We run the goods transport inside hospitals and office buildings, and build our own equipment in a small workshop.
Porters push supplies along the same corridors all day; we want a low driverless cart that follows a line on the floor and carries our shelves and boxes.

1. Payload is 100 kg, box included. Its centre may lie 250 mm above the cart's top, and 150 mm lengthways and 50 mm sideways off the middle.
2. Our boxes are fixed with four M8 screws, 520 mm apart across the cart and 430 mm along it.
3. It follows the magnetic tape already on our floors, and sends a picture of the way ahead over our Wi-Fi.
4. Loaded, it runs at 0.7 m/s or more on the level. It starts on, climbs and crosses 1:12 ramps. Floors are dry.
5. It turns round within a 1.3 m circle, and can back out of bays.
6. Limits: 1,250 mm long, 700 mm wide, top no higher than 400 mm, 80 kg empty.
7. It stops by itself for people ahead, within 0.5 m from full speed on the level, and goes on once the way is clear. Touching someone while backing stops it too. A bystander can stop it by hand from any side.
8. Our chargers are 24 V. One charge lasts five hours at an average draw of 100 W. Batteries can be changed without removing any outer panels.
9. One person can roll a dead, loaded cart away on a level floor, without tools.
10. Rooms reach 35 °C. Outer surfaces are wiped with disinfectant every day.
11. We need about 20 a year. This is a mid-priced machine: cost matters, but not ahead of safety.

---

**What the ramp and the off-centre box ask**

I expect 60 to 68 kg empty and size everything with 68, so 168 kg moves. On a 1:12 ramp the slope takes 168 × 9.81 / 12 = 137 N, and rolling at 2 per cent another 33: 170 N in all. The box is the other hard case, because it is tall, off-centre and may be braked sharply. I add one case of my own: people will step on the low rear rail, so 80 kg goes there.

**Where the driven wheels go**

Two driven wheels at the rear with castors in front are simple, but the cart then turns about its tail. An axle on the rear castors' line would put the nose 900 mm away, a 1.8 m circle. With the drives at mid-length, the nose and the rear corners are both about 580 mm from the turning centre: 1.16 m.

That calls for castors at both ends, and a fixed middle wheel then hangs in the air at the foot of a ramp. With castors 640 mm apart the gap is 320 × sin 2.38° = 13.3 mm, so the drives need suspension.

Should they also carry payload? That would give more grip. But a spring that follows the ramp gently has about 1.9 N/mm at the wheel, and a quarter of the payload, 245 N, would sink it 128 mm. So the four castors carry the whole payload, and the springs only press the drive wheels down.

Castor pivots stand at 202 mm either side and 320 mm fore and aft, with 24 mm trail. Running forward, the wheels touch 296 mm ahead of the middle and 344 behind. With the box forward, the front pair gets 981 × 494 / 640 = 757 N, of which 62 per cent falls on one side. With the cart's own share that castor carries about 565 N, and about 645 N under braking. It is rated 80 kg, or 785 N.

**Grip from a trailing arm**

Each drive hangs on an 8 mm steel arm that pivots 180 mm ahead of the axle and 55 mm above the floor. The coil spring is squeezed from 145 to 90 mm at 4.3 N/mm: 236 N at a 120 mm lever, which is 157 N at the wheel. The drive's own weight brings this to about 200 N. The arm swings 6 degrees each way, or 19 mm, against the 13.3 needed.

Because the arm trails, pulling forward presses the wheel down harder. At a friction of 0.48 the force per wheel is 0.48 × 200 / (1 − 0.48 × 55/180) = 112 N, or 225 N for both. The ramp needs 170, which leaves 0.3 m/s² for starting. Braking has the opposite effect and leaves 167 N.

**Motor, reducer and brake**

A 150 W motor at 3,000 rpm gives 0.48 N m. Through a 30:1 worm reducer at 65 per cent that is 9 N m at 100 rpm, and a 150 mm wheel then runs at 0.79 m/s. The ramp asks 170 / 2 × 0.075 = 6.4 N m. The motor lies lengthways, which keeps it inboard of the wheel. The axle runs in two 6004 bearings in a turned aluminium housing, so the wheel's load stays off the reducer.

A spring-applied 1 N m brake sits on the motor shaft. Through 30:1 it can hold more than the tyre can grip, so the floor sets the stopping distance.

**A dead cart must roll**

The brakes lock a dead cart's wheels through the worms. A release lever on each brake would still leave the worm to be turned backwards. Instead, two star knobs at the rear turn long M10 screws that push the arms up against their springs. After 21 mm of travel the wheels are 12 mm clear, and the cart rolls on its castors. Parked, the same screws end the arms' downward swing.

**A frame that can be wiped**

Bolted aluminium profile is quick to build, but its grooves hold dirt. Painted steel chips at the rails. I choose 304 stainless tube, welded and left bare. At 20 a year it is sawn, coped and drilled; only the bowed and rear rails are bent. Plates are laser-cut. No piece needs a mould or a die of its own.

The top frame's sides and legs are 30 × 2 mm tube, and its cross tubes 30 × 1.5. Four M8 inserts are welded into the sides at the box's spacing. The worst insert takes about 550 N, 105 mm from a leg, so the side tube sees about 50 N m. Across its insert hole that gives about 100 MPa even if the insert carried nothing; 304 yields near 205. From the legs the load passes through the posts into a 32 × 3 mm cross tube above the castors: 645 N × 87 mm = 56 N m, or 31 MPa.

Someone of 80 kg on the front rail stands 273 mm ahead of the front wheels: 214 N m, against 667 N × 0.296 m = 197 from the empty cart. On the outer edge of the foam bumper it is 171, and the drive wheels, which the floor pushes up with 400 N, add 118. With bare rails the cart would tip 12 degrees forward or 11 back before rail or bumper met the floor. So two skids of 8 mm stainless plate are welded under each low rail. At the foot of a 1:12 ramp the floor rises 256 / 12 = 21 mm toward the front pair and 104 / 12 = 9 toward the rear pair, and they end 27 and 14 mm above the floor. They catch the cart at 6 degrees forward and 8 back. About the skids its weight then has 368 N m against 14 in front, and 267 against 89 behind.

The rails themselves are not strong enough yet. They are 20 × 2 mm tube, and 80 kg in the middle of the front one bends each end with 392 N × 235 mm = 92 N m: 199 MPa before any twisting, against 205. The rear rail could reach 245 MPa in its middle if its corners gave no support. Both need a thicker wall or struts, worked out also for a load on the foam's outer edge.

Panels are 5052 aluminium sheet, 1.5 to 3 mm, powder-coated white, which keeps mass down. A folded cover closes the right half of the front.

**Batteries low, electrics beside them**

Lithium would save weight, but the mass limit does not demand it. Two sealed 12 V, 26 Ah lead-acid batteries sit in a tray 59 mm above the floor. Five hours at 100 W takes 21 Ah, four fifths of their capacity.

Two folded aluminium cases stand on rubber mounts either side: logic on the left, power on the right. Their lids end at 300 mm and the top tubes begin at 314, and this stack sets the cart's height. The logic case holds a 15 W computer and the safety relay, so its long walls have cooling slots 8 mm wide, too narrow for a finger. I estimate 13 K of warming.

**Seeing the line and the people**

A magnetic guide sensor hangs 34 mm above the floor on slotted holes, so its height can be set. A webcam, ahead of the scanner and higher, feeds the computer, whose aerial stands on the rear panel.

A safety laser scanner watches the way ahead. A camera alone could not be trusted with that. The scanner acts through a safety relay that opens two contactors in series and closes the brakes, and it lets the cart restart once the field is clear. Backwards I use a foam bumper and a monitored limit of 0.3 m/s in place of a second scanner, which would cost far more. Two latching stop buttons sit at the rear corners.

**Cables, assembly and service**

Drive leads leave the arms near the pivots, where they move least, and run back under the cases to clips. Where cables go through the bulkhead or the cases' walls, grommets protect them.

The frame is welded in a fixture, then the pivot lugs are reamed in line. Castors and bulkhead follow, then each drive as a bench-built unit on one pin, then tray, sensors and panels. The wired cases and the batteries go in last through the open top. To change batteries, take off the box, the battery plug, the lugs and the strap.

**Check against the brief**

- Payload and offsets: met on an even floor, where one castor carries 645 of 785 N, or about 675 with the drive wheels lifted. To be tested on bad floors: if the rigid frame stands on three castors, one gets about 770 N in driving, and about 945, above its rating, with the wheels lifted. The castors must be rated 120 kg, which may raise the cart, and still swing within 70 mm of their pivots, or they strike the rear rail; to be checked with two of them braked.
- Box fixings: met, 520 × 430 mm, M8.
- Tape and picture: equipment fitted; to be tested.
- Speed: met, 0.79 m/s.
- Ramps: torque and swing met; grip to be tested, since it does not grow with payload.
- Turning: met, 1.16 m. Backing: met, at less than 0.3 m/s.
- Size: met, 1,093 × 628 × 344 mm. Mass: not shown yet. I estimate 60 to 68 kg, or 65 to 73 with the larger batteries, which leaves 7 for the other additions; their masses must be added up, and the first cart weighed.
- Stopping: 167 N on 168 kg gives 0.31 m, plus 0.12 m for a 0.15 s delay: 0.43 m, or 0.45 at the 80 kg limit, to be tested.
- Contact while backing: bumper fitted, but missed at the edges, since its foam is 580 mm wide and the cart 628. A wider one must go in; to be tested.
- Stop by hand: reachable from the rear and both sides, missed at the front, where there is no button. A third latching button must go there, clear of the scanner's view.
- 24 V charging: met if the chargers suit lead-acid batteries; each cart comes with a four-pole GX20 plug to be wired to its charger, which must still be added to the parts list below, and a bridge between the plug's two spare contacts bars driving while it is in. Five hours: to be tested, since lead-acid batteries give less than their rated 26 Ah when emptied in five hours, and less again with age. An aged pair gives about 26 × 0.85 × 0.8 = 18 Ah, short of 21, so 33 Ah batteries must go in, about 5 kg heavier and in a larger tray. Aged, they give about 22 Ah, so they need the same test. They are usually 195 mm long and the case lids stand 196 apart, so the cases must be narrower. Battery change: met with the 26 Ah pair, box off; to be tried with the larger.
- Dead cart: met on an even floor with the present castors, where rolling takes about 33 N; to be tried by one porter who holds the new brake off while pushing.
- 35 °C: about 48 °C in the logic case, to be tested. Disinfectant: to be tested.
- Cost: not costed; parts and workshop hours must be priced before release.

Weak spots: down a 1:12 ramp it needs about 1.1 m to stop if it weighs 80 kg empty, since grip and rolling, 167 + 35 N, leave only 55 over the slope's 147. Freer castors or slightly less grip lengthen that greatly, so the scanner's field must be longer there, set from loaded stops on the ramp, and it must not back down such ramps. Since nothing on board detects a ramp, that field must apply everywhere except at a monitored crawl, where a shorter one lets the cart turn in tight bays, and the backing limit must fall to a speed tested on the ramp. The safety relay's outputs are all taken, so switching fields needs a larger one. With its wheels lifted it has no brake. Two castors need one that comes on when the wheels are lifted and grips unless a porter holds it off, with well over the ramp's 147 N. A square 13 mm sill stops the castors. Someone standing on the front rail or on the outer edge of the foam bumper can still tip an empty cart as far as its skids, which lifts the castors at the other end by up to 67 or 85 mm; to be tested.

Apart from the skids, the model below has none of this yet. All of it must be built in and tried before a cart is released.

design.py (build123d, millimetres) builds the pieces and their assembly, and ends with product, the parts list, where each made piece names the folder of its shop programs. Its other words: bodies: what moves as one, the first standing still; joins: how the copies of a body hold; joints: a tree, each at 0 in the pose drawn; after: joints that move first; holds_by: the pair that keeps a setting, or hand, or load; stops: copies that meet at the end of a range; couples: gears, screws, belts and cables; rolls: how it runs on the floor; springs: their two ends; cables: drawn only; order: each copy with the way it comes from, and how far; show: about six seconds of the product at work; along: threaded on before the wire is fixed; carries: the load of its use; yearly: how many are made in a year; spec: the ratings, loads, sizes and flows of such a product; drives: what moves each axis; tools: tool points with their payload; unit: two parts of one bought reducer or screw. Part 1 of 4:

FILE: design.py
"""Line-following delivery cart: a welded tube frame on four castors, with two sprung drive wheels at mid-length."""
import math
from functools import cache

from build123d import *


# ---------------------------------------------------------------- sizes
# Frame, of stainless tube; the front is toward -y
WALL, THIN_WALL, THICK_WALL, PLATE_T, VENT = 2, 1.5, 3, 5, 3
POST_X, POST_Y, POST_D = 289, 320, 28
POST_SHORT = 3  # a post ends this far from the axis of its rail
CROSS_D, CROSS_Z, CROSS_SHORT = 32, 132, 4
FERRULE_D, FERRULE_X = 35, 255  # collars between the lower cross tube and the posts
TOP_D, TOP_X, TOP_Z, TOP_SHORT = 30, 260, 329, 8
TOP_CROSS_YS = (-287, -145, 287)
TOP_HOLES, TOP_VENT_X = {6: -24, VENT: 48}, 30  # holes in the top of the top cross tubes, by size, and the one in their front
LEG_FOOT, LEG_HOLE_D, LEG_HOLE_Z = 180, 6, 274
LEG_SCREW_ZS = (218, 282)  # drill and rivet-nut setter pass 30 clear of the base and the top tubes
RAIL_D, RAIL_LOW, RAIL_HIGH, RAIL_TAIL = 20, 68, 330, 32
BOW_Y, DECK_TILT = -335, 13
UPPER_BOW, LOWER_BOW = (385, 80, 30), (350, 210, 0)  # radii of the wide arc and of the corners, and the straight that the bender clamps between them
RAIL_END = POST_Y + POST_D / 2
BUMPER_YS, BUMPER_R = (-BOW_Y - RAIL_TAIL, 400), 50  # ends and back of the rear rail, which carries the safety bumper
SKID_X, SKID_W, SKID_T, SKID_FEET = 110, 16, 8, (27, 14)  # these catch an empty cart that someone tips; the foot of a 1:12 ramp rises 21 toward the front pair and 9 toward the rear pair
BOX, BOX_R, BOX_Z, BOX_SHORT = 25, 3, 175, 8  # square tube of the base
MEMBER_YS, TAIL_Y = (-210, 160), 285  # pivot member and cross member; tail member
BOX_TOP = BOX_Z + BOX / 2
INSERT_D, INSERT_L, INSERT_TAP, INSERT_Y = 14, TOP_D, 18, 215  # M8 fixings for the load, flush with the tube
NUT_HOLE, BUMP_NUT_HOLE, NUT_HEAD, TUBE_NUT_HOLE, TUBE_NUT_HEAD = 9, 11, 1.5, 6, 1  # rivet nuts: M6 and M8 in the square tube, M4 in the round tubes
LIFT_NUT_HOLE, LIFT_NUT_HEAD, LIFT_GUIDE = 13, 2, 12  # M10 rivet nut of a lift screw, and the hole that guides the screw in the tail member
SENSOR_PLATE_W, SENSOR_PLATE_FOOT, SENSOR_PLATE_Y = 216, 30, -337
SPARE_HOLES, SPARE_D = [(90, 55), (96, 55)], 2.5  # beside the guide sensor
SENSOR_PLATE_TOP = CROSS_Z - math.sqrt((CROSS_D / 2) ** 2 - (SENSOR_PLATE_Y + PLATE_T + POST_Y) ** 2)
CLEAR = {2.5: 2.9, 3: 3.4, 4: 4.5, 5: 5.5, 6: 6.6, 8: 9}  # clearance holes by thread
PITCH = {2.5: 0.45, 3: 0.5, 4: 0.7, 5: 0.8, 6: 1, 8: 1.25, 10: 1.5}
CORE = {2.5: 2.05, 3: 2.5, 4: 3.3, 5: 4.2, 6: 5, 8: 6.8, 10: 8.5}  # tap drills

# Castors
CASTOR_X, CASTOR_H, CASTOR_D, CASTOR_W, CASTOR_TRAIL = 202, 110, 75, 24, 24
CASTOR_PLATE, CASTOR_HOLES, CASTOR_T, CASTOR_HUB, CASTOR_RACE, CASTOR_RACE_H = 70, 56, 2.5, 32, 46, 16
CASTOR_PAD, CASTOR_PAD_T = 74, 6

# Panels
SKIN_T, SHEET_T, PANEL_T, STOUT_T, PANEL_R = 1.5, 2, 3, 4, 6
PANEL_HALF, PANEL_FOOT, PANEL_TOP, PANEL_GAP, PANEL_SCREW_ZS = 343, 32, 336, 5, (95, 205)
PANEL_SLIDE = 4  # the side panels' rear holes are slots, which take up what welding leaves of the frame's length
PANEL_X = POST_X + POST_D / 2 + TUBE_NUT_HEAD + PANEL_GAP
PAD, PAD_HOLES, PAD_Z = 22, 10, 303
PAD_Y = POST_Y + POST_D / 2 + PLATE_T  # outer face of the pads
BRACKET_LEG, BRACKET_SCREW, CLINCH_HOLE = 22, 14, 5.4
WALL_HALF, BULKHEAD_FOOT, BULKHEAD_TOP = 274, 140, 312
REAR_FOOT, REAR_NOTCH = 168, 22  # open notches pass the lift screws
BULKHEAD_Y, REAR_Y = TOP_D / 2 + TUBE_NUT_HEAD + SKIN_T - POST_Y, POST_Y + TOP_D / 2 + TUBE_NUT_HEAD + SHEET_T  # their rear faces
COVER_FOOT, COVER_SHOULDER, COVER_TOP, COVER_NOTCH, COVER_XS, COVER_STAND, COVER_LIP = 84, 290, 304, 14, (305, 276, 180, 60), 55, 14
COVER_PAD_ZS, COVER_STUD = (100, 268), (92, 100)
COVER_Y = SENSOR_PLATE_Y - COVER_STAND
DECK_OVER, DECK_REAR = 7, 1
FOLD, FOLD_W = 20, 470  # stiffening lips of deck and rear panel
DECK_SCREW_ANGLES, DECK_CORNER_SCREW = (-33, -11, 11, 33), 20
HATCH_W, HATCH_REAR, HATCH_FRONT, HATCH_GAP = 326, 22, 120, 1.5
HINGE_XS, HINGE_L, HINGE_W, HINGE_T, HINGE_KNUCKLE, HINGE_PIN, HINGE_HOLES, HINGE_REACH = (-135, 0, 135), 30, 22, 0.9, 3.7, 1.9, 20, 6.6
HINGE_Y = -HATCH_REAR - HATCH_GAP / 2
STOP_W, STOP_L, STOP_HOLES, STOP_INSET = 24, 70, 50, 6  # ledges under the hatch

# Sensors
SCANNER_Y, SCANNER_Z, SCANNER_W, SCANNER_BACK = -401, 66, 102, 55
SCANNER_STEPS = (38, 73, 101, 130, 152)  # tops of base, housing, collar, window and cap
SCANNER_SCREW_Y, SCANNER_SCREW_ZS, SCANNER_CABLE_Z, SCANNER_TILT = -364, (135, 160), 160, 2
MOUNT_FOOT, MOUNT_NECK, MOUNT_NECK_Z, CHEEK_ZS, CHEEK_Y = 70, 60, 176, (125, 170), -378
MOUNT_HOLES = [(x, z) for x in (-30, 30) for z in (80, 108)]
SHIM_W, SHIM_T = 14, 1  # between the scanner and each cheek
CHEEK_X = SCANNER_W / 2 + SHIM_T  # inner face
SCANNER_HEADS, SCANNER_HEAD_Z = (-48, 30), 14  # two screw heads round the front of its base: degrees from the middle, and height
GUARD_D, GUARD_Z = 100, 225
GUIDE_W, GUIDE_D, GUIDE_H, GUIDE_Z, GUIDE_HOLES, GUIDE_SCREW_Z, GUIDE_CABLE, GUIDE_SLIDE = 165, 25, 30, 34, 150, 56, (-45, 49), 8
GUIDE_LABEL, GUIDE_LABEL_Z = (38, 10), 54
STAY_W, STAY_YS, STAY_Z, STAY_SCREW_Y, STAY_HOLES = 38, (-378, -412, -412, -536), 258, -391, 20
CAMERA_X, CAMERA_Y, CAMERA_Z, CAMERA_W, CAMERA_H, CAMERA_D = -15, -522, 302, 70, 27, 24
TRIPOD_D, TRIPOD_PITCH, TRIPOD_DEPTH, TRIPOD_SCREW = 6.35, 1.27, 7, 9.5  # 1/4-20 UNC, ISO 1222
# Backing at 0.3 m/s, the loaded cart stands 45 after the rear bumper has switched, which can give 60 more
FOAM_W, FOAM_H, FOAM_D, CARRIER_T, CARRIER_TAP = 580, 53, 100, 15, 10
BUMPER_X, BUMPER_PLATE_W, BUMPER_HOLES, BUMPER_LEAD = 150, 30, 36, (-232, 87)
BUMPER_Y = BUMPER_YS[1] + RAIL_D / 2  # front face of its two plates

# Drives
WHEEL_D, WHEEL_W, TRACK, TYRE_T = 150, 40, 500, 10
AXLE_Z, WHEEL_X = WHEEL_D / 2, (TRACK - WHEEL_W) / 2
HUB_D, HUB_WEB, HUB_RECESS, HUB_HOLE, HUB_PCD, HUB_HOLES = WHEEL_D - 2 * TYRE_T, 28, 114, 24, 76, 6
WASHER_D, LOCK_WASHERS = 32, {6: (11.8, 1.6), 8: (14.8, 2)}  # DIN 127 B: diameter and thickness
RATIO, GEAR_X, GEAR_FACE, GEAR_SPIGOT, GEAR_PCD, GEAR_BORE, GEAR_HALF, WORM_Z = 30, 153, 29, 55, 65, 14, 31.5, 30  # size 30 worm reducer
MOTOR_D, MOTOR_FLANGE, MOTOR_FRONT, MOTOR_END, MOTOR_SHAFT, MOTOR_TIP, MOTOR_PLUG_Y = 63, 80, 55, 170, 8, 216, 110
MOTOR_L, MOTOR_Z = MOTOR_END - MOTOR_FRONT, AXLE_Z + WORM_Z
BRAKE_D, BRAKE_L, BRAKE_PCD, BRAKE_DISC, BRAKE_LEAD = 56, 29, 48, 5, 15
ENCODER_D, ENCODER_H, ENCODER_HOLES, ENCODER_EAR, ENCODER_LEAD = 30, 17, 38, 2.5, 13
ENCODER_HUB, ENCODER_GRUB = 13, 5.5  # the disc's hub, and the height of its set screw
HOOD_D, HOOD_BORE, HOOD_L, HOOD_LAP, HOOD_END, HOOD_SLOT, HOOD_SCREW_ANGLES = 68.4, 63.6, 66, 12, 2.4, 9, (-30, 210)
HOOD_VENTS, HOOD_VENT = 8, (26, 5)
BEARING_BORE, BEARING_D, BEARING_W, SPACER_L = 20, 42, 12, 10  # 6004
HOUSING_X, HOUSING_L, HOUSING_D, FLANGE_D, FLANGE_T, RECESS, LIP_D, LIP_T = GEAR_X + GEAR_FACE, 46, 52, 84, 22, 3, 36, 3
OUTER_BEARING_X = HOUSING_X + HOUSING_L - LIP_T - BEARING_W
INNER_BEARING_X = OUTER_BEARING_X - SPACER_L - BEARING_W
BORE_GROOVE, AXLE_GROOVE, PIN_GROOVE = (44.5, 1.85), (19, 1.3), (11.5, 1.1)  # diameter and width, DIN 472 and DIN 471
AXLE_X, COLLAR_D, FIT_PLAY, FIT_TIGHT = 122, 25, 0.02, 0.01
AXLE_STEPS = (INNER_BEARING_X - 3 - AXLE_X, OUTER_BEARING_X + BEARING_W - AXLE_X, WHEEL_X - AXLE_X, WHEEL_X + HUB_WEB - 0.5 - AXLE_X)
AXLE_TAP, AXLE_DRILL = 16, 21
GEAR_KEY, WHEEL_KEY = (5, 25, 3, GEAR_X), (6, 20, 3.5, WHEEL_X + HUB_WEB / 2)  # DIN 6885: width, length, depth in the shaft, place
HUB_KEYWAY = 12.8
# The four castors carry frame and load. Each drive trails on an arm whose spring presses its wheel down with 200 N, so pulling forward adds to the grip.
# The swing moves the wheel 19 each way from the castors' line; the foot or crest of a 1:12 ramp asks for 13.3
ARM_T, ARM_EYE, ARM_SWING, PIVOT_Y, PIVOT_Z = 8, 44, 6, -180, 55
ARM_X = HOUSING_X + FLANGE_T + ARM_T / 2
ARM_WAIST, ARM_FILLET, HORN_W, HORN_TOP, HORN_FOOT = 100, 10, 16, 160, -45  # the horn, which carries the spring pad, rises from the arm's back between waist and foot
PIVOT_X, PIVOT_L, PIVOT_D, PIN_D, PIN_HEAD, PIN_HEAD_T, PIN_PLAY = 202, 56, 25, 12, 18, 3, 0.04
BUSH_D, BUSH_L, BUSH_FLANGE, BUSH_T, BUSH_TIGHT, END_PLAY = 18, 12, 24, 3, 0.04, 0.5
LUG_T, LUG_R = 8, 16
LUG_XS = (PIVOT_X - BUSH_T - END_PLAY - LUG_T, PIVOT_X + PIVOT_L + BUSH_T + END_PLAY)
PIN_GRIP = LUG_XS[1] + LUG_T - LUG_XS[0] + END_PLAY
PIN_L = PIN_GRIP + 3.5
BUMP_D, BUMP_H, BUMP_STUD = 30, 20, 20  # a rubber buffer inside each spring centres it, and meets the spring guide at the top of the swing
SPRING_X, SPRING_WIRE, SPRING_D, SPRING_COILS, SPRING_FREE, SPRING_L = 200, 4, 41, 12, 145, 90  # 4.3 N/mm: 236 N as fitted, 182 to 290 over the swing
SPRING_Y, SPRING_LEVER = MEMBER_YS[0] + BOX / 2 + NUT_HEAD + PANEL_T, BOX_Z - PIVOT_Z  # its front end; its height over the pivot
SEAT_D, SEAT_T, PLUNGER_D, PLUNGER_TIP, PLUNGER_LEAD = 44, 3, 31, 24, 6  # the spring guide: flange, body and tapered tip
SPIGOT_D, SPIGOT_L, SPIGOT_TIGHT, SPIGOT_LEAD = 10, 7, 0.1, 1  # it is pressed into the spring pad, and the spring keeps it there
HORN_Y = SPRING_Y + SPRING_L + SEAT_T + ARM_T  # back of the spring pad, and face of the horn
SPRING_PAD_W, SPRING_PAD_ZS = 48, (135, 195)
SWING_COS, SWING_SIN = math.cos(math.radians(ARM_SWING)), math.sin(math.radians(ARM_SWING))
PLUNGER_L = round(HORN_Y - ARM_T - PIVOT_Y - (SPRING_Y + BUMP_H - PIVOT_Y + (SPRING_LEVER + PLUNGER_TIP / 2) * SWING_SIN) / SWING_COS, 1)
# Two long screws, turned from behind the rear panel, push the spring pads forward: the drive wheels rise 12, and a dead cart rolls on its four castors. Parked, they end the arms' downward swing
LIFT_X, LIFT_SCREW, LIFT_END, LIFT_TRAVEL, LIFT_SWING = 186, 460, 8.8, 21, 3.8
LIFT_TIP = PIVOT_Y + (HORN_Y - PIVOT_Y + (SPRING_LEVER + LIFT_END / 2) * SWING_SIN) / SWING_COS
LIFT_TURN = 360 * LIFT_TRAVEL / PITCH[10]  # degrees from end to end
KNOB_D, KNOB_H, KNOB_HUB, KNOB_NECK, KNOB_INSERT, KNOB_TAP, KNOB_GRIP, JAM_NUT = 50, 34, 18, 17, (13, 19), 18, 16, 5  # DIN 6336

# Batteries and electrics
TRAY_SCREW_X, MOUNT_XS, MOUNT_D, MOUNT_H, MOUNT_STUD, MOUNT_TAP = 65, (125, 215), 20, 20, 18, 6  # the outer mounts stand 30 inside the top side tubes, for drill, setter and driver
BATTERY, BATTERY_POLES, BATTERY_GRIP = (175, 166, 125), (68, 60), (100, 70, 26)
POLE_D, POLE_H, POLE_TAP, RING_T, RING_L, POLE_FUSE = 16, 6, 9, 1, 22, (36, 18, 12)
BAY_Y, BAY_L = sum(MEMBER_YS) / 2, MEMBER_YS[1] - MEMBER_YS[0]
BATTERY_YS = (BAY_Y - BATTERY[1] / 2, BAY_Y + BATTERY[1] / 2)
TRAY_W, TRAY_L, TRAY_FLOOR, TRAY_LIP, TRAY_EDGE = 176, 343, 59, 25, 12
TRAY_TOP, STRAP_Z, POLE_Z = BOX_Z - BOX / 2 - NUT_HEAD, BOX_TOP + NUT_HEAD, TRAY_FLOOR + BATTERY[2] + POLE_H
STRAP_W, CUSHION_L, CUSHION_T = 30, 320, 8  # soft foam, squeezed to 5
BUFFER_W, BUFFER_H, BUFFER_T, BUFFER_Z = 120, 60, 3, 115  # foam, 0.5 clear of the batteries, which lift out by their own weight
# The electrics lie in two lidded cases, logic on the left and power on the right; the batteries lift out between them
CASE_X, CASE_W, CASE_L, CASE_H, CASE_SEAM, CASE_TAB = 186, 168, 394, 87, 0.2, (30, 20)
LID_LIP, LID_PLAY, LID_SCREW_Y = 14, (2, 0.5), CASE_L / 2 - 12
CASE_SLOTS, CASE_SLOT, CASE_SLOT_PITCH, CASE_SLOT_Z = 28, (62, 8), 13, 41  # cooling slots in each long wall of the logic case, narrower than a finger
SHELF_Z = BOX_TOP + NUT_HEAD + MOUNT_H + SHEET_T  # top face of the cases' floors
SMALL_GROMMET, CAMERA_GROMMET, CASE_GROMMET = (16, 12, 21, 2), (25, 19, 30, 2), (30, 24, 35, 2)  # hole, bore, flange and its thickness; the larger two pass a USB plug
WAY_Z, WAY_XS, LINK_Y = 266, (140, 232), -150  # grommets in the cases' ends, and in the walls that face each other
FOOT_T, SOCKET_H = 3, 6
UNITS = {  # place in the cart, size of the unit, fixing holes, sockets
    "computer": ((-CASE_X, -153), (112, 90, 38), [(x, y) for x in (-63, 63) for y in (-32, 32)], {"camera": (-20, -35), "link": (-46, 35), "supply": (-24, 35), "antenna": (20, 35)}),
    "converter": ((-205, -78), (60, 44, 22), [(-37, 0), (37, 0)], {"in": (22, 0), "out": (-22, 0)}),
    "driver": ((222, 32), (84, 104, 28), [(x, y) for x in (-32, 32) for y in (-59, 59)], {"left": (22, 42), "right": (0, 42), "plus": (-4, -42), "minus": (-26, -42), "signal": (28, -42)}),
    "fuse": ((130, 90), (40, 56, 24), [(0, -35), (0, 35)], {"in": (13, 0), "out": (6, 20), "charge": (-13, 20), "feed": (13, -20), "control": (-13, -20)}),
    "resistor": ((215, -180), (60, 30, 16), [(-37, 0), (37, 0)], {"in": (4, 0), "out": (22, 0)}),
}
DIN_YS, DIN_L, DIN_W, DIN_H, DIN_HOLES = (-3, -92), 150, 35, 7.5, 136  # a top-hat rail in each case, EN 60715
RELAY, TERMINAL, CONTACTOR, NOSE = (108, 90, 36), (12, 64, 40), (45, 85, 36), (45, 22)  # relay and contactors have a nose between their terminals, DIN 43880
TERMINAL_X, CONTACTOR_XS = 135, (170, 218)
RELAY_SOCKETS = {"scanner": (-45, -33), "bumper": (-30, -33), "speed": (-15, -33), "mirror 2": (0, -33), "mirror 1": (15, -33), "coil 2": (30, -33), "coil 1": (45, -33),
                 "left stop": (-45, 33), "reset": (-27, 33), "charge": (-13, 33), "right stop": (1, 33), "status": (18, 33), "release": (32, 33), "board": (46, 33)}
TERMINAL_SOCKETS = {"board": (0, -24), "driver": (0, -8), "charge": (0, 8), "battery": (0, 24)}
CONTACTOR_SOCKETS = {"branch": (-15, 33), "in": (0, 33), "coil": (15, 33), "tap": (-15, -33), "out": (0, -33), "mirror": (15, -33)}
BOARD_AT, BOARD, BOARD_HOLES, BOARD_CORNER, BOARD_RISE = (-CASE_X, 100), (120, 100, 1.6), (110, 90), 3, 8
BOARD_SOCKETS = {"left brake": (-55, -26), "left encoder": (-29, -43), "guide": (-12, -43), "driver": (4, -43), "right encoder": (20, -43), "right brake": (35, -43),
                 "supply": (52, -24), "safety": (53, 8), "release": (37, 22), "status": (20, 22), "converter": (36, 43), "horn": (-10, 43), "lamp": (4, 43), "speed": (-10, -20), "link": (-40, 2)}
USB_PLUG, USB_RISE = 35, 6  # the microcontroller's mini-B mouth faces the computer; its straight plug lies this long and this high over a bare lane of the board
PLUG, PLUG_LAP, PLUG_Y, PLUG_RISE, PLUG_HOLES, PLUG_POLES = (36, 48, 16), 15, 168, 14, (19, -25.5), 16  # each half of the battery's 50 A connector
PLUG_Z = SHELF_Z + PLUG_RISE + PLUG[2] / 2
CLIP_T, CLIP_REACH, BUNDLE_D, BUNDLE_X = 1.2, {4: 10, 14: 15}, 14, 55  # from the cable to the screw, by the clip's diameter; the leads that cross behind the batteries
DRIVE_LEADS_X = 161  # the three leads of each drive run back under the cases
CAMERA_WAY = (-150, 291)  # in the bulkhead
CONTROL_HOLE, CONTROL_NOTCH, SOCKET_HOLE = 22.5, (3.3, 13), 20.2  # 22 mm controls and their keyway, IEC 60947-5-1
SMA_D, SMA_PITCH, SMA_HOLE, SMA_L, SMA_TAIL, SMA_NUT = 6.35, 0.706, 6.5, 10, 12, 2  # RP-SMA bulkhead jack, 1/4-36 UNS
ANTENNA_AT, ANTENNA_D, ANTENNA_STAND, ANTENNA_L, ANTENNA_TAP = (-97, 228), 10, 26, 88, 5  # the dipole stands upright a quarter wave off the rear panel, below the load
STOP_X, CONTROL_Z = 222, 285  # a stop button at each rear corner, within reach from that side
CONTROLS = {"left stop": (-STOP_X, CONTROL_Z), "horn": (-130, CONTROL_Z), "lamp": (-65, CONTROL_Z), "reset": (0, CONTROL_Z), "switch": (130, 270), "right stop": (STOP_X, CONTROL_Z), "charge": (95, 220)}

X, Y, Z = Vector(1, 0, 0), Vector(0, 1, 0), Vector(0, 0, 1)
UP, DOWN = (Align.CENTER, Align.CENTER, Align.MIN), (Align.CENTER, Align.CENTER, Align.MAX)
SIDES = (-1, 1)
CORNERS = [(s, t) for t in SIDES for s in SIDES]  # front left, front right, rear left, rear right


# ---------------------------------------------------------------- sketches and features that several pieces share
def polar(r, angle):
    return r * math.cos(math.radians(angle)), r * math.sin(math.radians(angle))


def square(pitch, across=None):
    return [(s * pitch / 2, t * (across or pitch) / 2) for s, t in CORNERS]


def tangent(point, radius, side):
    """Where a line from the point touches a circle about the origin."""
    return polar(radius, math.degrees(math.atan2(point[1], point[0]) + side * math.acos(radius / math.hypot(*point))))


def holes(points, d):
    """Holes through the sketch in hand."""
    with BuildSketch() as pattern:
        with Locations(*points):
            Circle(d / 2)
    return pattern.sketch


def turned(*points):
    """Half the section of a round piece, from (diameter, z) points."""
    with BuildSketch(Plane.XZ) as half:
        with BuildLine():
            Polyline(*[(d / 2, z) for d, z in points], close=True)
        make_face()
    return half.sketch


def folded(plane, t, *points):
    """The section of a sheet whose middle runs through the points; inside radius t."""
    points = [Vector(p) for p in points]
    ways = [(b - a).normalized() for a, b in zip(points, points[1:])]
    normals = [Vector(-w.Y, w.X) for w in ways]
    mitres = [normals[0], *((a + b) / (1 + a.dot(b)) for a, b in zip(normals, normals[1:])), normals[-1]]
    with BuildSketch(plane) as section:
        with BuildLine():
            Polyline(*[p + m * t / 2 for p, m in zip(points, mitres)], *[p - m * t / 2 for p, m in zip(points, mitres)][::-1], close=True)
        make_face()
        for p, m, a, b in zip(points[1:], mitres[1:], ways, ways[1:]):
            inward = m * math.copysign(t / 2, a.cross(b).Z)
            fillet(section.vertices().sort_by_distance(p + inward)[0], t)
            fillet(section.vertices().sort_by_distance(p - inward)[0], 2 * t)
    return section.sketch


def bow_half(wide, corner, straight):
    """Half the angle of a bow's wide arc."""
    return math.degrees(math.asin((POST_X - corner) / math.hypot(wide - corner, straight)) - math.atan2(straight, wide - corner))


def bow_line(wide, corner, straight, over=0):
    """Three arcs from post to post, bulging toward -y."""
    half = bow_half(wide, corner, straight)
    x, y, _ = Vector(POST_X - corner, 0) + polar(corner + over, half - 90)
    u, v, _ = Vector(x, y) - polar(straight, half)
    with BuildLine() as line:
        RadiusArc((-u, v), (u, v), -wide - over)
        for s in SIDES:
            RadiusArc((s * x, y), (s * (POST_X + over), 0), -s * (corner + over))
            if straight:
                Line((s * u, v), (s * x, y))
    return line.line


def tube(d, wall, start, end, box=False):
    """A length of round or square tube along x."""
    with BuildPart() as length:
        with BuildSketch(Plane.YZ.offset(start)):
            if box:
                RectangleRounded(d, d, BOX_R)
                RectangleRounded(d - 2 * wall, d - 2 * wall, BOX_R - wall, mode=Mode.SUBTRACT)
            else:
                Circle(d / 2)
                Circle(d / 2 - wall, mode=Mode.SUBTRACT)
        extrude(amount=end - start)
    return length.part


def wall_holes(xs, d, way, depth=TOP_D):
    """Holes from the axis of a tube out through one wall."""
    with BuildPart() as drills:
        with Locations(*[Plane((x, 0, 0), z_dir=way) for x in xs]):
            Cylinder(d / 2, depth, align=UP)
    return drills.part


def cope(xs, d):
    """The saddles in which a tube meets the tubes that cross its ends."""
    with BuildPart() as cutters:
        with Locations(*[(x, 0) for x in xs]):
            Cylinder(d / 2, 2 * CROSS_D)
    return cutters.part


# ---------------------------------------------------------------- frame
POST_SPAN = RAIL_HIGH - RAIL_LOW
LEG_L = TOP_Z - LEG_FOOT
MEMBER_HALF = POST_X - BOX / 2
UPPER_NUT_XS, LOWER_NUT_XS = (0, *(s * x for x in MOUNT_XS for s in SIDES)), (-TRAY_SCREW_X, TRAY_SCREW_X)
BOW_R, CORNER_R, BOW_STRAIGHT = UPPER_BOW
BOW_CENTRE = polar(BOW_R - CORNER_R, bow_half(*UPPER_BOW))[0] - polar(BOW_STRAIGHT, bow_half(*UPPER_BOW))[1]
DECK_SCREWS = [(polar(BOW_R, a - 90)[0], BOW_CENTRE + polar(BOW_R, a - 90)[1]) for a in DECK_SCREW_ANGLES] + [
    (s * (POST_X - CORNER_R + polar(CORNER_R, DECK_CORNER_SCREW)[0]), -polar(CORNER_R, DECK_CORNER_SCREW)[1]) for s in SIDES]


def post(screw_zs):
    with BuildPart() as part:
        add(tube(POST_D, WALL, POST_SHORT, POST_SPAN - POST_SHORT))
        add(cope([0, POST_SPAN], RAIL_D), mode=Mode.SUBTRACT)
        add(wall_holes([z - RAIL_LOW for z in screw_zs], TUBE_NUT_HOLE, Y), mode=Mode.SUBTRACT)
    return part.part


def make_front_post():
    return post(PANEL_SCREW_ZS[:1])


def make_rear_post():
    return post(PANEL_SCREW_ZS)


def make_lower_cross_tube():
    with BuildPart() as part:
        add(tube(CROSS_D, THICK_WALL, -FERRULE_X, FERRULE_X))
        add(wall_holes([0], VENT, Y), mode=Mode.SUBTRACT)  # vent for welding
    return part.part


def make_tube_collar():
    """Welded between the end of the lower cross tube and a post."""
    with BuildPart() as part:
        add(tube(FERRULE_D, THICK_WALL, 0, POST_X - CROSS_SHORT - FERRULE_X))
        add(cope([POST_X - FERRULE_X], POST_D), mode=Mode.SUBTRACT)
    return part.part


def make_top_cross_tube():
    """Its holes vent it for welding; -y is up."""
    with BuildPart() as part:
        add(tube(TOP_D, THIN_WALL, TOP_SHORT - TOP_X, TOP_X - TOP_SHORT))
        add(cope([-TOP_X, TOP_X], TOP_D), mode=Mode.SUBTRACT)
        for d, x in TOP_HOLES.items():
            add(wall_holes([x], d, -Y), mode=Mode.SUBTRACT)
        add(wall_holes([TOP_VENT_X], VENT, -Z), mode=Mode.SUBTRACT)
    return part.part


def make_side_member():
    with BuildPart() as part:
        add(tube(BOX, WALL, BOX_SHORT - POST_Y, POST_Y - BOX_SHORT, box=True))
        add(cope([-POST_Y, POST_Y], POST_D), mode=Mode.SUBTRACT)
        add(wall_holes([0], VENT, Y), mode=Mode.SUBTRACT)  # vent for welding
    return part.part


def member(patterns):
    with BuildPart() as part:
        add(tube(BOX, WALL, -MEMBER_HALF, MEMBER_HALF, box=True))
        for xs, d, way in patterns:
            add(wall_holes(xs, d, way), mode=Mode.SUBTRACT)
    return part.part


LIFT_XS = (-LIFT_X, LIFT_X)
BAY_NUTS = [(UPPER_NUT_XS, NUT_HOLE, Z), (LOWER_NUT_XS, NUT_HOLE, -Z)]  # holes for rivet nuts: places, size, side
PIVOT_NUTS = [*BAY_NUTS, ((-SPRING_X, SPRING_X), BUMP_NUT_HOLE, Y)]
PIVOT_VENT = [((0,), VENT, Y)]  # vent for welding
CROSS_NUTS = [([s * (DRIVE_LEADS_X - CLIP_REACH[BUNDLE_D]) for s in SIDES], TUBE_NUT_HOLE, Z), (LIFT_XS, LIFT_NUT_HOLE, -Y)]
TAIL_NUTS = [((-BUNDLE_X, BUNDLE_X, BUMPER_LEAD[0] + CLIP_REACH[4]), TUBE_NUT_HOLE, Y)]  # in its back, which lies open until the rear panel goes on
CROSS_WAYS, TAIL_WAYS = [(LIFT_XS, LIFT_NUT_HOLE, Y)], [(LIFT_XS, LIFT_GUIDE, way) for way in (Y, -Y)]  # the lift screws pass through both


def make_cross_member():
    return member(BAY_NUTS + CROSS_NUTS + CROSS_WAYS)


def make_pivot_member():
    return member(PIVOT_NUTS + PIVOT_VENT)


def make_tail_member():
    return member(TAIL_NUTS + TAIL_WAYS)


def make_middle_post():
    with BuildPart() as part:
        add(tube(BOX, WALL, 0, RAIL_HIGH - BOX_TOP - POST_SHORT, box=True))
        add(cope([RAIL_HIGH - BOX_TOP], RAIL_D), mode=Mode.SUBTRACT)
        add(wall_holes([BOX], VENT, Y), mode=Mode.SUBTRACT)  # vent for welding
    return part.part


def leg(screw_side, hole):
    """Mitred at the top; +y looks toward the middle of the cart."""
    with BuildPart() as part:
        add(tube(TOP_D, WALL, 0, LEG_L + TOP_D))
        split(bisect_by=Plane((LEG_L, 0, 0), z_dir=(-1, -1, 0)))
        add(wall_holes([z - LEG_FOOT for z in LEG_SCREW_ZS], TUBE_NUT_HOLE, Y * screw_side), mode=Mode.SUBTRACT)
        if hole:
            add(wall_holes([LEG_HOLE_Z - LEG_FOOT], LEG_HOLE_D, -Y), mode=Mode.SUBTRACT)
    return part.part


def make_front_leg():
    return leg(1, hole=True)


def make_rear_leg():
    return leg(-1, hole=False)


def make_top_side_tube():
    with BuildPart() as part:
        add(tube(TOP_D, WALL, -POST_Y - TOP_D, POST_Y + TOP_D))
        for end in SIDES:
            split(bisect_by=Plane((end * POST_Y, 0, 0), z_dir=(-end, 1, 0)))
        for way in (Y, -Y):
            add(wall_holes([-INSERT_Y, INSERT_Y], INSERT_D, way), mode=Mode.SUBTRACT)
    return part.part


def make_side_rail():
    with BuildPart() as part:
        add(tube(RAIL_D, WALL, BOW_Y - RAIL_D, RAIL_END))
        split(bisect_by=Plane((BOW_Y, 0, 0), z_dir=(*polar(1, DECK_TILT), 0)))
    return part.part


def bow(radii, tail):
    with BuildPart() as part:
        with BuildLine() as path:
            add(bow_line(*radii))
            if tail:
                Line((-POST_X, tail), (-POST_X, 0))
                Line((POST_X, 0), (POST_X, tail))
        with BuildSketch(Plane((-POST_X, tail, 0), z_dir=-Y)):
            Circle(RAIL_D / 2)
            Circle(RAIL_D / 2 - WALL, mode=Mode.SUBTRACT)
        sweep(path=path.wire())
    return part.part


def make_lower_rail():
    return bow(LOWER_BOW, RAIL_TAIL)


def make_rear_rail():
    reach = BUMPER_YS[1] - BUMPER_YS[0]
    with BuildPart() as part:
        with BuildLine() as path:
            FilletPolyline((-POST_X, 0), (-POST_X, reach), (POST_X, reach), (POST_X, 0), radius=BUMPER_R)
        with BuildSketch(Plane((-POST_X, 0, 0), z_dir=Y)):
            Circle(RAIL_D / 2)
            Circle(RAIL_D / 2 - WALL, mode=Mode.SUBTRACT)
        sweep(path=path.wire())
    return part.part


def make_upper_rail():
    with BuildPart() as part:
        add(bow(UPPER_BOW, 0))
        extrude(holes(DECK_SCREWS, TUBE_NUT_HOLE), RAIL_D, mode=Mode.SUBTRACT)
    return part.part


def make_load_insert():
    with BuildPart() as part:
        d, half = INSERT_D - 0.1, INSERT_L / 2
        revolve(turned((CORE[8], -half), (d - 1, -half), (d, 0.5 - half), (d, half - 0.5), (d - 1, half), (8, half), (8, half - INSERT_TAP), (CORE[8], half - INSERT_TAP)), Axis.Z)
    return part.part


def tapped_pad(size, t, pitch, thread):
    with BuildPart() as part:
        with BuildSketch():
            RectangleRounded(size, size, size / 10)
            add(holes(square(pitch), thread), mode=Mode.SUBTRACT)
        extrude(amount=t)
    return part.part


def make_castor_pad():
    return tapped_pad(CASTOR_PAD, CASTOR_PAD_T, CASTOR_HOLES, 6)


def make_bracket_pad():
    return tapped_pad(PAD, PLATE_T, PAD_HOLES, 3)


def make_sensor_plate():
    with BuildPart() as part:
        with BuildSketch() as flat:
            with Locations((0, (SENSOR_PLATE_FOOT + SENSOR_PLATE_TOP) / 2)):
                Rectangle(SENSOR_PLATE_W, SENSOR_PLATE_TOP - SENSOR_PLATE_FOOT)
            fillet(flat.vertices().group_by(Axis.Y)[0], PANEL_R)
            with Locations(*[(s * GUIDE_HOLES / 2, GUIDE_SCREW_Z - GUIDE_SLIDE / 2) for s in SIDES]):  # the guide sensor is set for height
                SlotCenterToCenter(GUIDE_SLIDE, CLEAR[5], rotation=90, mode=Mode.SUBTRACT)
            with Locations((GUIDE_CABLE[0], GUIDE_CABLE[1] - GUIDE_SLIDE / 2)):
                SlotCenterToCenter(GUIDE_SLIDE, SMALL_GROMMET[1], rotation=90, mode=Mode.SUBTRACT)
            add(holes(MOUNT_HOLES, 5), mode=Mode.SUBTRACT)
            add(holes([COVER_STUD], 4), mode=Mode.SUBTRACT)
            add(holes(SPARE_HOLES, SPARE_D), mode=Mode.SUBTRACT)
        extrude(amount=PLATE_T)
    return part.part


def make_pivot_lug():
    """About the pin; its step takes the front corner of the pivot member."""
    face, under = PIVOT_Y - MEMBER_YS[0] + BOX / 2, BOX_Z - BOX / 2 - PIVOT_Z
    toe, heel = (face - BOX + BOX_R, under), (face + LUG_R, under + BOX - 2 * BOX_R)
    with BuildPart() as part:
        with BuildSketch():
            Circle(LUG_R)
            Polygon(tangent(heel, LUG_R, -1), heel, (face, heel[1]), (face, under), toe, tangent(toe, LUG_R, 1), align=None)
            Circle(PIN_D / 2, mode=Mode.SUBTRACT)
        extrude(amount=LUG_T)
    return part.part


def skid(foot):
    """Hangs from a low rail, whose axis is z; +y is up."""
    drop = RAIL_LOW - foot - SKID_W / 2
    with BuildPart() as part:
        with BuildSketch():
            with Locations((0, -drop / 2)):
                Rectangle(SKID_W, drop)
            with Locations((0, -drop)):
                Circle(SKID_W / 2)
            Circle(RAIL_D / 2, mode=Mode.SUBTRACT)
        extrude(amount=SKID_T / 2, both=True)
    return part.part


def make_front_skid():
    return skid(SKID_FEET[0])


def make_rear_skid():
    return skid(SKID_FEET[1])


def make_bumper_plate():
    """Welded across the back of the rear rail; a screw passes over the tube and one under it."""
    with BuildPart() as part:
        with BuildSketch():
            RectangleRounded(BUMPER_PLATE_W, FOAM_H, STOUT_T)
            add(holes([(0, s * BUMPER_HOLES / 2) for s in SIDES], CLEAR[5]), mode=Mode.SUBTRACT)
        extrude(amount=STOUT_T)
    return part.part


# ---------------------------------------------------------------- panels and brackets
LOW_SCREWS, HIGH_SCREWS = ([(t * y, z) for t in SIDES] for y, z in ((POST_Y, PANEL_SCREW_ZS[0]), (PAD_Y + SHEET_T - BRACKET_SCREW, PAD_Z)))
MIDDLE_SCREWS = [(POST_Y, PANEL_SCREW_ZS[1])]
LEG_SCREWS = [(s * TOP_X, z) for s in SIDES for z in LEG_SCREW_ZS]
COVER_SCREWS = [(POST_X + PAD_HOLES / 2, z + PAD_HOLES / 2) for z in COVER_PAD_ZS]
STOP_Y = -HATCH_REAR - STOP_INSET - STOP_L / 2
LEDGES = [(s * HATCH_W / 2, STOP_Y) for s in SIDES] + [(0, -HATCH_FRONT)]
LOOP_SCREWS = [(s * (HATCH_W / 2 + STOP_INSET), STOP_Y - STOP_HOLES / 2) for s in SIDES]  # these hold the webcam's lead too
STOP_SCREWS = [(x, y + STOP_HOLES) for x, y in LOOP_SCREWS] + [(s * STOP_HOLES / 2, -HATCH_FRONT - STOP_INSET) for s in SIDES]
STAY_SCREWS = [(CAMERA_X + s * STAY_HOLES / 2, STAY_SCREW_Y) for s in SIDES]


def hinge_screws(side):
    return [(x + s * HINGE_HOLES / 2, HINGE_Y + side * HINGE_REACH) for x in HINGE_XS for s in SIDES]


def panel(half, foot, top, t, *patterns):
    with BuildPart() as part:
        with BuildSketch():
            with Locations((0, (foot + top) / 2)):
                RectangleRounded(2 * half, top - foot, PANEL_R)
            for points, d in patterns:
                add(holes(points, d), mode=Mode.SUBTRACT)
        extrude(amount=t)
    return part.part


def make_side_panel():
    front, rear = zip(LOW_SCREWS, HIGH_SCREWS)
    with BuildPart() as part:
        add(panel(PANEL_HALF, PANEL_FOOT, PANEL_TOP, PANEL_T, (front, CLEAR[4])))
        with BuildSketch():
            with Locations(*rear, *MIDDLE_SCREWS):
                SlotCenterToCenter(PANEL_SLIDE, CLEAR[4])
        extrude(amount=PANEL_T, mode=Mode.SUBTRACT)
    return part.part


def make_bulkhead():
    return panel(WALL_HALF, BULKHEAD_FOOT, BULKHEAD_TOP, SKIN_T, (LEG_SCREWS, CLEAR[4]), ([(0, SCANNER_CABLE_Z)], SMALL_GROMMET[0]), ([CAMERA_WAY], CAMERA_GROMMET[0]))


def make_rear_panel():  # with the controls, the antenna and the charging socket; its lip takes a blow on a stop button
    t, buttons = SHEET_T, [p for name, p in CONTROLS.items() if name != "charge"]
    with BuildPart() as part:
        add(panel(WALL_HALF, REAR_FOOT, PANEL_TOP - 2 * t, t, (LEG_SCREWS, CLEAR[4]), (buttons, CONTROL_HOLE), ([CONTROLS["charge"]], SOCKET_HOLE), ([ANTENNA_AT], SMA_HOLE)))
        with BuildSketch():
            with Locations(*buttons):
                Rectangle(*CONTROL_NOTCH, align=(Align.CENTER, Align.MIN))
            with Locations(*[(x, REAR_FOOT) for x in LIFT_XS]):
                SlotCenterToCenter(2 * (BOX_Z - REAR_FOOT), REAR_NOTCH, rotation=90)
        extrude(amount=t, mode=Mode.SUBTRACT)
        extrude(folded(Plane.YZ, t, (PANEL_TOP - 3 * t, t / 2), (PANEL_TOP - t / 2, t / 2), (PANEL_TOP - t / 2, FOLD)), FOLD_W / 2, both=True)
    return part.part


def make_front_cover():
    edge, root, crease, inner = COVER_XS
    near, far = -PAD_Y - SHEET_T / 2, COVER_Y - SHEET_T / 2
    with BuildPart() as part:
        extrude(folded(Plane.XY.offset(COVER_FOOT), SHEET_T, (edge, near), (root, near), (crease, far), (inner, far), (inner, far + COVER_LIP)), COVER_TOP - COVER_FOOT, dir=Z)
        with BuildSketch(Plane((root, near, COVER_SHOULDER), x_dir=(root - crease, near - far, 0), z_dir=Z)):  # notch for the side panel's bracket
            with Locations((-COVER_NOTCH, 0)):
                Rectangle(2 * (edge - root), 2 * (edge - root), align=(Align.MIN, Align.CENTER))
        extrude(amount=COVER_TOP - COVER_SHOULDER, mode=Mode.SUBTRACT)
        with BuildSketch(Plane.XZ):
            add(holes(COVER_SCREWS, CLEAR[3]))
            add(holes([COVER_STUD], CLEAR[4]))
        extrude(amount=SHEET_T - COVER_Y, mode=Mode.SUBTRACT)
    return part.part


def make_deck():
    """A lip, folded down between the legs of the top frame, stiffens the strip behind the hatch."""
    lip = 1.5 * PANEL_T - DECK_REAR
    with BuildPart() as part:
        with BuildSketch():
            with BuildLine():
                add(bow_line(*UPPER_BOW, DECK_OVER))
                Line((POST_X + DECK_OVER, 0), (-POST_X - DECK_OVER, 0))
            make_face()
            Rectangle(3 * POST_X, 2 * DECK_REAR, mode=Mode.SUBTRACT)
            with Locations((0, -(HATCH_REAR + HATCH_FRONT) / 2)):
                RectangleRounded(HATCH_W, HATCH_FRONT - HATCH_REAR, 2, mode=Mode.SUBTRACT)
            for points, d in ((DECK_SCREWS, CLEAR[4]), (hinge_screws(1), 2.5), (LOOP_SCREWS + STOP_SCREWS, 3)):
                add(holes(points, d), mode=Mode.SUBTRACT)
        extrude(amount=PANEL_T)
        extrude(folded(Plane.YZ, PANEL_T, (-DECK_REAR - PANEL_T, PANEL_T / 2), (lip, PANEL_T / 2), (lip, PANEL_T - FOLD)), FOLD_W / 2, both=True)
    return part.part


def make_hatch():
    """Lies on three ledges by its weight, and is pushed open from below."""
    with BuildPart() as part:
        with BuildSketch():
            with Locations((0, -(HATCH_REAR + HATCH_FRONT) / 2)):
                RectangleRounded(HATCH_W - 2 * HATCH_GAP, HATCH_FRONT - HATCH_REAR - 2 * HATCH_GAP, 2)
            add(holes(hinge_screws(-1), CLEAR[2.5]), mode=Mode.SUBTRACT)
        extrude(amount=PANEL_T)
    return part.part


def make_hatch_stop():
    with BuildPart() as part:
        with BuildSketch():
            RectangleRounded(STOP_W, STOP_L, 3)
            add(holes([(STOP_INSET, t * STOP_HOLES / 2) for t in SIDES], CLEAR[3]), mode=Mode.SUBTRACT)
        extrude(amount=SHEET_T)
    return part.part


def make_panel_bracket():
    """Lies on its pad at z = 0; a clinch nut in its leg takes the side panel."""
    reach = PANEL_X - POST_X - SHEET_T / 2
    with BuildPart() as part:
        extrude(folded(Plane.XZ, SHEET_T, (-PAD / 2, SHEET_T / 2), (reach, SHEET_T / 2), (reach, SHEET_T - BRACKET_LEG)), PAD / 2, both=True)
        extrude(holes(square(PAD_HOLES), CLEAR[3]), SHEET_T, mode=Mode.SUBTRACT)
        with Locations(Plane((reach, 0, SHEET_T - BRACKET_SCREW), z_dir=X)):
            Cylinder(CLINCH_HOLE / 2, 2 * SHEET_T, mode=Mode.SUBTRACT)
    return part.part


def make_scanner_bracket():
    """A back with two cheeks that take the scanner's M5 screws, and a round guard over its head."""
    t, back = STOUT_T, SENSOR_PLATE_Y - STOUT_T / 2
    half, cheek, top = CHEEK_X - t, CHEEK_X + t / 2, GUARD_Z - t / 2
    lever = SCANNER_SCREW_ZS[1] - SCANNER_SCREW_ZS[0]
    with BuildPart() as part:
        with BuildSketch(Plane.XZ.offset(-SENSOR_PLATE_Y)):
            with Locations((0, (MOUNT_FOOT + MOUNT_NECK_Z) / 2)):
                RectangleRounded(2 * half, MOUNT_NECK_Z - MOUNT_FOOT, t)
        extrude(amount=t)
        extrude(folded(Plane.XY.offset(CHEEK_ZS[0]), t, (-cheek, CHEEK_Y), (-cheek, back), (cheek, back), (cheek, CHEEK_Y)), CHEEK_ZS[1] - CHEEK_ZS[0], dir=Z)
        fillet(part.edges().filter_by(Axis.X).group_by(Axis.Y)[0], PANEL_R)
        extrude(folded(Plane.YZ, t, (back, MOUNT_NECK_Z), (back, top), (SCANNER_Y, top)), MOUNT_NECK / 2, both=True)
        with Locations((0, SCANNER_Y, GUARD_Z)):
            Cylinder(GUARD_D / 2, t, align=DOWN)
        with BuildSketch(Plane.XZ.offset(-SENSOR_PLATE_Y)):
            add(holes(MOUNT_HOLES, CLEAR[5]))
            add(holes([(0, SCANNER_CABLE_Z)], SMALL_GROMMET[0]))
        extrude(amount=t, mode=Mode.SUBTRACT)
        with BuildSketch(Plane.YZ):
            add(holes([(SCANNER_SCREW_Y, SCANNER_SCREW_ZS[1])], CLEAR[5]))
            with Locations((SCANNER_SCREW_Y, SCANNER_SCREW_ZS[0])):  # levels the scan plane
                SlotCenterToCenter(round(2 * lever * math.tan(math.radians(SCANNER_TILT))), CLEAR[5])
        extrude(amount=SCANNER_W, both=True, mode=Mode.SUBTRACT)
        with BuildSketch(Plane.XY.offset(GUARD_Z)):
            add(holes(STAY_SCREWS, 4))
        extrude(amount=-t, mode=Mode.SUBTRACT)
    return part.part


def make_scanner_shim():
    """Drops in over a cheek's two screws once the scanner is level; cut from 0.5, 1 or 1.5 sheet, as the folded and coated bracket asks."""
    low, high = (z - SCANNER_SCREW_ZS[1] for z in CHEEK_ZS)
    with BuildPart() as part:
        with BuildSketch():
            with Locations((0, (low + high) / 2)):
                RectangleRounded(SHIM_W, high - low, 2)
            with Locations((0, low)):
                SlotCenterToCenter(-2 * low, CLEAR[5], rotation=90, mode=Mode.SUBTRACT)
        extrude(amount=SHIM_T)
    return part.part


def make_camera_bracket():
    low, high = GUARD_Z + STOUT_T / 2, STAY_Z - STOUT_T / 2
    with BuildPart() as part:
        extrude(folded(Plane.YZ.offset(CAMERA_X), STOUT_T, *zip(STAY_YS, (low, low, high, high))), STAY_W / 2, both=True)
        with BuildSketch():
            add(holes(STAY_SCREWS, CLEAR[4]))
            add(holes([(CAMERA_X, CAMERA_Y)], CLEAR[6]))
        extrude(amount=STAY_Z, mode=Mode.SUBTRACT)
    return part.part


# ---------------------------------------------------------------- drive modules
GEAR_SCREWS = [polar(GEAR_PCD / 2, a) for a in (45, 135, 225, 315)]
ARM_SCREWS = [(y - PIVOT_Y, z + AXLE_Z - PIVOT_Z) for y, z in GEAR_SCREWS]
BRAKE_SCREWS = [polar(BRAKE_PCD / 2, a) for a in (30, 150, 270)]
HOOD_SCREW_WAYS = [Vector(polar(1, a)) for a in HOOD_SCREW_ANGLES]
ENCODER_SCREWS = [(s * ENCODER_HOLES / 2, 0) for s in SIDES]
HUB_LIGHTENING = [polar(HUB_PCD / 2, 30 + k * 360 / HUB_HOLES) for k in range(HUB_HOLES)]


def make_drive_arm():
    """About its pivot: the axle trails at +x, and the horn between the two carries the spring pad."""
    axle, face, top = Vector(-PIVOT_Y, AXLE_Z - PIVOT_Z), HORN_Y - PIVOT_Y, HORN_TOP - PIVOT_Z
    waist, foot = (face, ARM_WAIST - PIVOT_Z), (HORN_FOOT - PIVOT_Y, axle.Y + FLANGE_D / 2)
    with BuildPart() as part:
        with BuildSketch() as flat:
            Circle(ARM_EYE / 2)
            add(holes([axle], FLANGE_D))
            Polygon((0, -ARM_EYE / 2), (axle.X, -ARM_EYE / 2), (axle.X, foot[1]), foot, (face + HORN_W, top), (face, top), waist, tangent(waist, ARM_EYE / 2, 1), align=None)
            fillet([flat.vertices().sort_by_distance(p)[0] for p in (waist, foot)], ARM_FILLET)
            for points, d in (([axle], HOUSING_D + 0.6), ([(0, 0)], PIVOT_D + 0.3), (ARM_SCREWS, CLEAR[6])):
                add(holes(points, d), mode=Mode.SUBTRACT)
        extrude(amount=ARM_T / 2, both=True)
    return part.part


def make_spring_pad():
    """About the spring's axis; the spring guide stands on its front, and the lift screw meets its back."""
    low, high = SPRING_PAD_ZS
    with BuildPart() as part:
        with BuildSketch():
            with Locations((0, (low + high) / 2 - BOX_Z)):
                RectangleRounded(SPRING_PAD_W, high - low, STOUT_T)
            add(holes([(0, 0)], SPIGOT_D), mode=Mode.SUBTRACT)
        extrude(amount=ARM_T)
    return part.part


def make_spring_guide():
    """Lies on the spring pad at z = 0; the spring sits on its flange."""
    spigot = SPIGOT_D + SPIGOT_TIGHT
    with BuildPart() as part:
        revolve(turned((0, -SPIGOT_L), (spigot - SPIGOT_LEAD, -SPIGOT_L), (spigot, SPIGOT_LEAD - SPIGOT_L), (spigot, 0), (SEAT_D, 0), (SEAT_D, SEAT_T),
                       (PLUNGER_D, SEAT_T), (PLUNGER_D, PLUNGER_L - PLUNGER_LEAD), (PLUNGER_TIP, PLUNGER_L), (0, PLUNGER_L)), Axis.Z)
    return part.part

def make_spring_seat():
    """The buffer's stud clamps it to the pivot member."""
    return disc(SEAT_D, CLEAR[8], PANEL_T)


def make_drive_spring():
    """A compression spring with closed ends, at its fitted length."""
    return disc(SPRING_D, SPRING_D - 2 * SPRING_WIRE, SPRING_L)


def sleeve(bore, d, length, edge=0.5):
    with BuildPart() as part:
        Cylinder(d / 2, length, align=UP)
        Hole(bore / 2)
        chamfer(part.edges().filter_by(GeomType.CIRCLE), edge)
    return part.part


def make_pivot_tube():
    return sleeve(BUSH_D, PIVOT_D, PIVOT_L)


def make_inner_spacer():
    return sleeve(BEARING_BORE + 0.2, COLLAR_D, SPACER_L, 0.3)


def make_outer_spacer():
    return sleeve(LIP_D, BEARING_D - 0.2, SPACER_L, 0.3)


def disc(d, bore, t, *patterns):
    with BuildPart() as part:
        with BuildSketch():
            Circle(d / 2)
            for points, size in (([(0, 0)], bore), *patterns):
                add(holes(points, size), mode=Mode.SUBTRACT)
        extrude(amount=t)
    return part.part


def make_wheel_washer():
    return disc(WASHER_D, CLEAR[8], PLATE_T)


def make_encoder_plate():
    return disc(BRAKE_D + 3, MOTOR_SHAFT + 2, STOUT_T, (BRAKE_SCREWS, CLEAR[3]), (ENCODER_SCREWS, 3))


def make_pivot_pin():
    """Under its head at z = 0."""
    d, (root, wide) = PIN_D - PIN_PLAY, PIN_GROOVE
    with BuildPart() as part:
        revolve(turned((0, -PIN_HEAD_T), (PIN_HEAD - 1, -PIN_HEAD_T), (PIN_HEAD, 0.5 - PIN_HEAD_T), (PIN_HEAD, 0), (d, 0), (d, PIN_GRIP), (root, PIN_GRIP), (root, PIN_GRIP + wide),
                       (d, PIN_GRIP + wide), (d, PIN_L - 0.5), (d - 1, PIN_L), (0, PIN_L)), Axis.Z)
    return part.part


def make_bearing_housing():
    """The recess takes the reducer's 55 spigot, the bore two 6004 bearings."""
    (root, wide), seat, lip = BORE_GROOVE, INNER_BEARING_X - HOUSING_X, HOUSING_L - LIP_T
    with BuildPart() as part:
        revolve(turned((GEAR_SPIGOT + 1, 0), (FLANGE_D - 1, 0), (FLANGE_D, 0.5), (FLANGE_D, FLANGE_T), (HOUSING_D, FLANGE_T), (HOUSING_D, HOUSING_L - 1), (HOUSING_D - 2, HOUSING_L),
                       (LIP_D, HOUSING_L), (LIP_D, lip), (BEARING_D, lip), (BEARING_D, seat), (root, seat), (root, seat - wide), (BEARING_D, seat - wide),
                       (BEARING_D, RECESS + 1), (BEARING_D + 2, RECESS), (GEAR_SPIGOT, RECESS), (GEAR_SPIGOT, 0.5)), Axis.Z)
        extrude(holes(GEAR_SCREWS, CLEAR[6]), FLANGE_T, mode=Mode.SUBTRACT)
    return part.part


AXLE_DS = (GEAR_BORE - FIT_PLAY, BEARING_BORE + FIT_TIGHT, COLLAR_D, BEARING_BORE - FIT_PLAY)
KEYS = ((GEAR_KEY, GEAR_BORE), (WHEEL_KEY, BEARING_BORE))


def make_axle():
    (stub, seat, collar, nose), (a, b, c, end) = AXLE_DS, AXLE_STEPS
    (root, wide), ring, core = AXLE_GROOVE, INNER_BEARING_X - AXLE_X, CORE[8]
    with BuildPart() as part:
        revolve(turned((0, 0), (stub - 2, 0), (stub, 1), (stub, a), (seat - 1, a), (seat, a + 0.5), (seat, ring - wide), (root, ring - wide), (root, ring), (seat, ring), (seat, b), (collar, b),
                       (collar, c), (nose, c), (nose, end - 1), (nose - 2, end), (8, end), (8, end - AXLE_TAP), (core, end - AXLE_TAP), (core, end - AXLE_DRILL), (0, end - AXLE_DRILL - 0.3 * core)), Axis.Z)
        for (width, length, depth, x), d in KEYS:
            with BuildSketch(Plane((d / 2 - depth, 0, x - AXLE_X), x_dir=Z, z_dir=X)):
                SlotOverall(length, width)
            extrude(amount=2 * depth, mode=Mode.SUBTRACT)
    return part.part


def make_motor_cover():
    """Slips over the motor's end, which lies at z = 0, and over the leads of brake and encoder, which lie in its open slot at +y; vents let the brake's heat out."""
    end, lead = HOOD_L - HOOD_LAP, BRAKE_L + STOUT_T + ENCODER_LEAD
    with BuildPart() as part:
        revolve(turned((HOOD_BORE + 1, -HOOD_LAP), (HOOD_D, -HOOD_LAP), (HOOD_D, end - 1), (HOOD_D - 2, end), (0, end), (0, end - HOOD_END), (HOOD_BORE, end - HOOD_END), (HOOD_BORE, 0.5 - HOOD_LAP)), Axis.Z)
        with Locations(*[Plane((0, 0, -HOOD_LAP / 2), z_dir=way) for way in HOOD_SCREW_WAYS]):
            Cylinder(CLEAR[3] / 2, HOOD_D, align=UP, mode=Mode.SUBTRACT)
        with BuildSketch(Plane((0, 0, -HOOD_LAP), x_dir=Z, z_dir=Y)):
            SlotCenterToCenter(2 * (HOOD_LAP + lead), HOOD_SLOT)
        extrude(amount=HOOD_D, mode=Mode.SUBTRACT)
        for k in range(HOOD_VENTS):
            with BuildSketch(Plane((0, 0, BRAKE_LEAD), x_dir=Z, z_dir=(*polar(1, (k + 0.5) * 360 / HOOD_VENTS), 0))):
                SlotOverall(*HOOD_VENT)
            extrude(amount=HOOD_D, mode=Mode.SUBTRACT)
    return part.part


# ---------------------------------------------------------------- battery bay and electronics
UNIT_SCREWS = [(at[0] + x, at[1] + y) for at, _, fixings, _ in UNITS.values() for x, y in fixings]
DIN_SCREWS = [(s * CASE_X + t * DIN_HOLES / 2, y) for s, y in zip(SIDES, DIN_YS) for t in SIDES]
BOARD_SCREWS = [(BOARD_AT[0] + x, BOARD_AT[1] + y) for x, y in square(*BOARD_HOLES)]
PLUG_SCREWS = [(CASE_X + s * PLUG_HOLES[0] / 2, PLUG_Y + PLUG_HOLES[1]) for s in SIDES]
LID_SCREWS = [(s * CASE_X, BAY_Y + t * LID_SCREW_Y) for s in SIDES for t in SIDES]
MOUNTS = [(s * x, y) for s in SIDES for y in MEMBER_YS for x in MOUNT_XS]
WAYS = {name: Plane((x, y, WAY_Z), x_dir=Z, z_dir=out) for name, x, y, out in (  # grommets, on the cases' outer faces
    ("sensors", -WAY_XS[0], BAY_Y - CASE_L / 2, -Y), ("logic link", CASE_W / 2 - CASE_X, LINK_Y, X), ("controls", -WAY_XS[0], BAY_Y + CASE_L / 2, Y), ("signals", -WAY_XS[1], BAY_Y + CASE_L / 2, Y),
    ("power link", CASE_X - CASE_W / 2, LINK_Y, -X), ("switch", WAY_XS[0], BAY_Y + CASE_L / 2, Y), ("motors", WAY_XS[1], BAY_Y + CASE_L / 2, Y))}
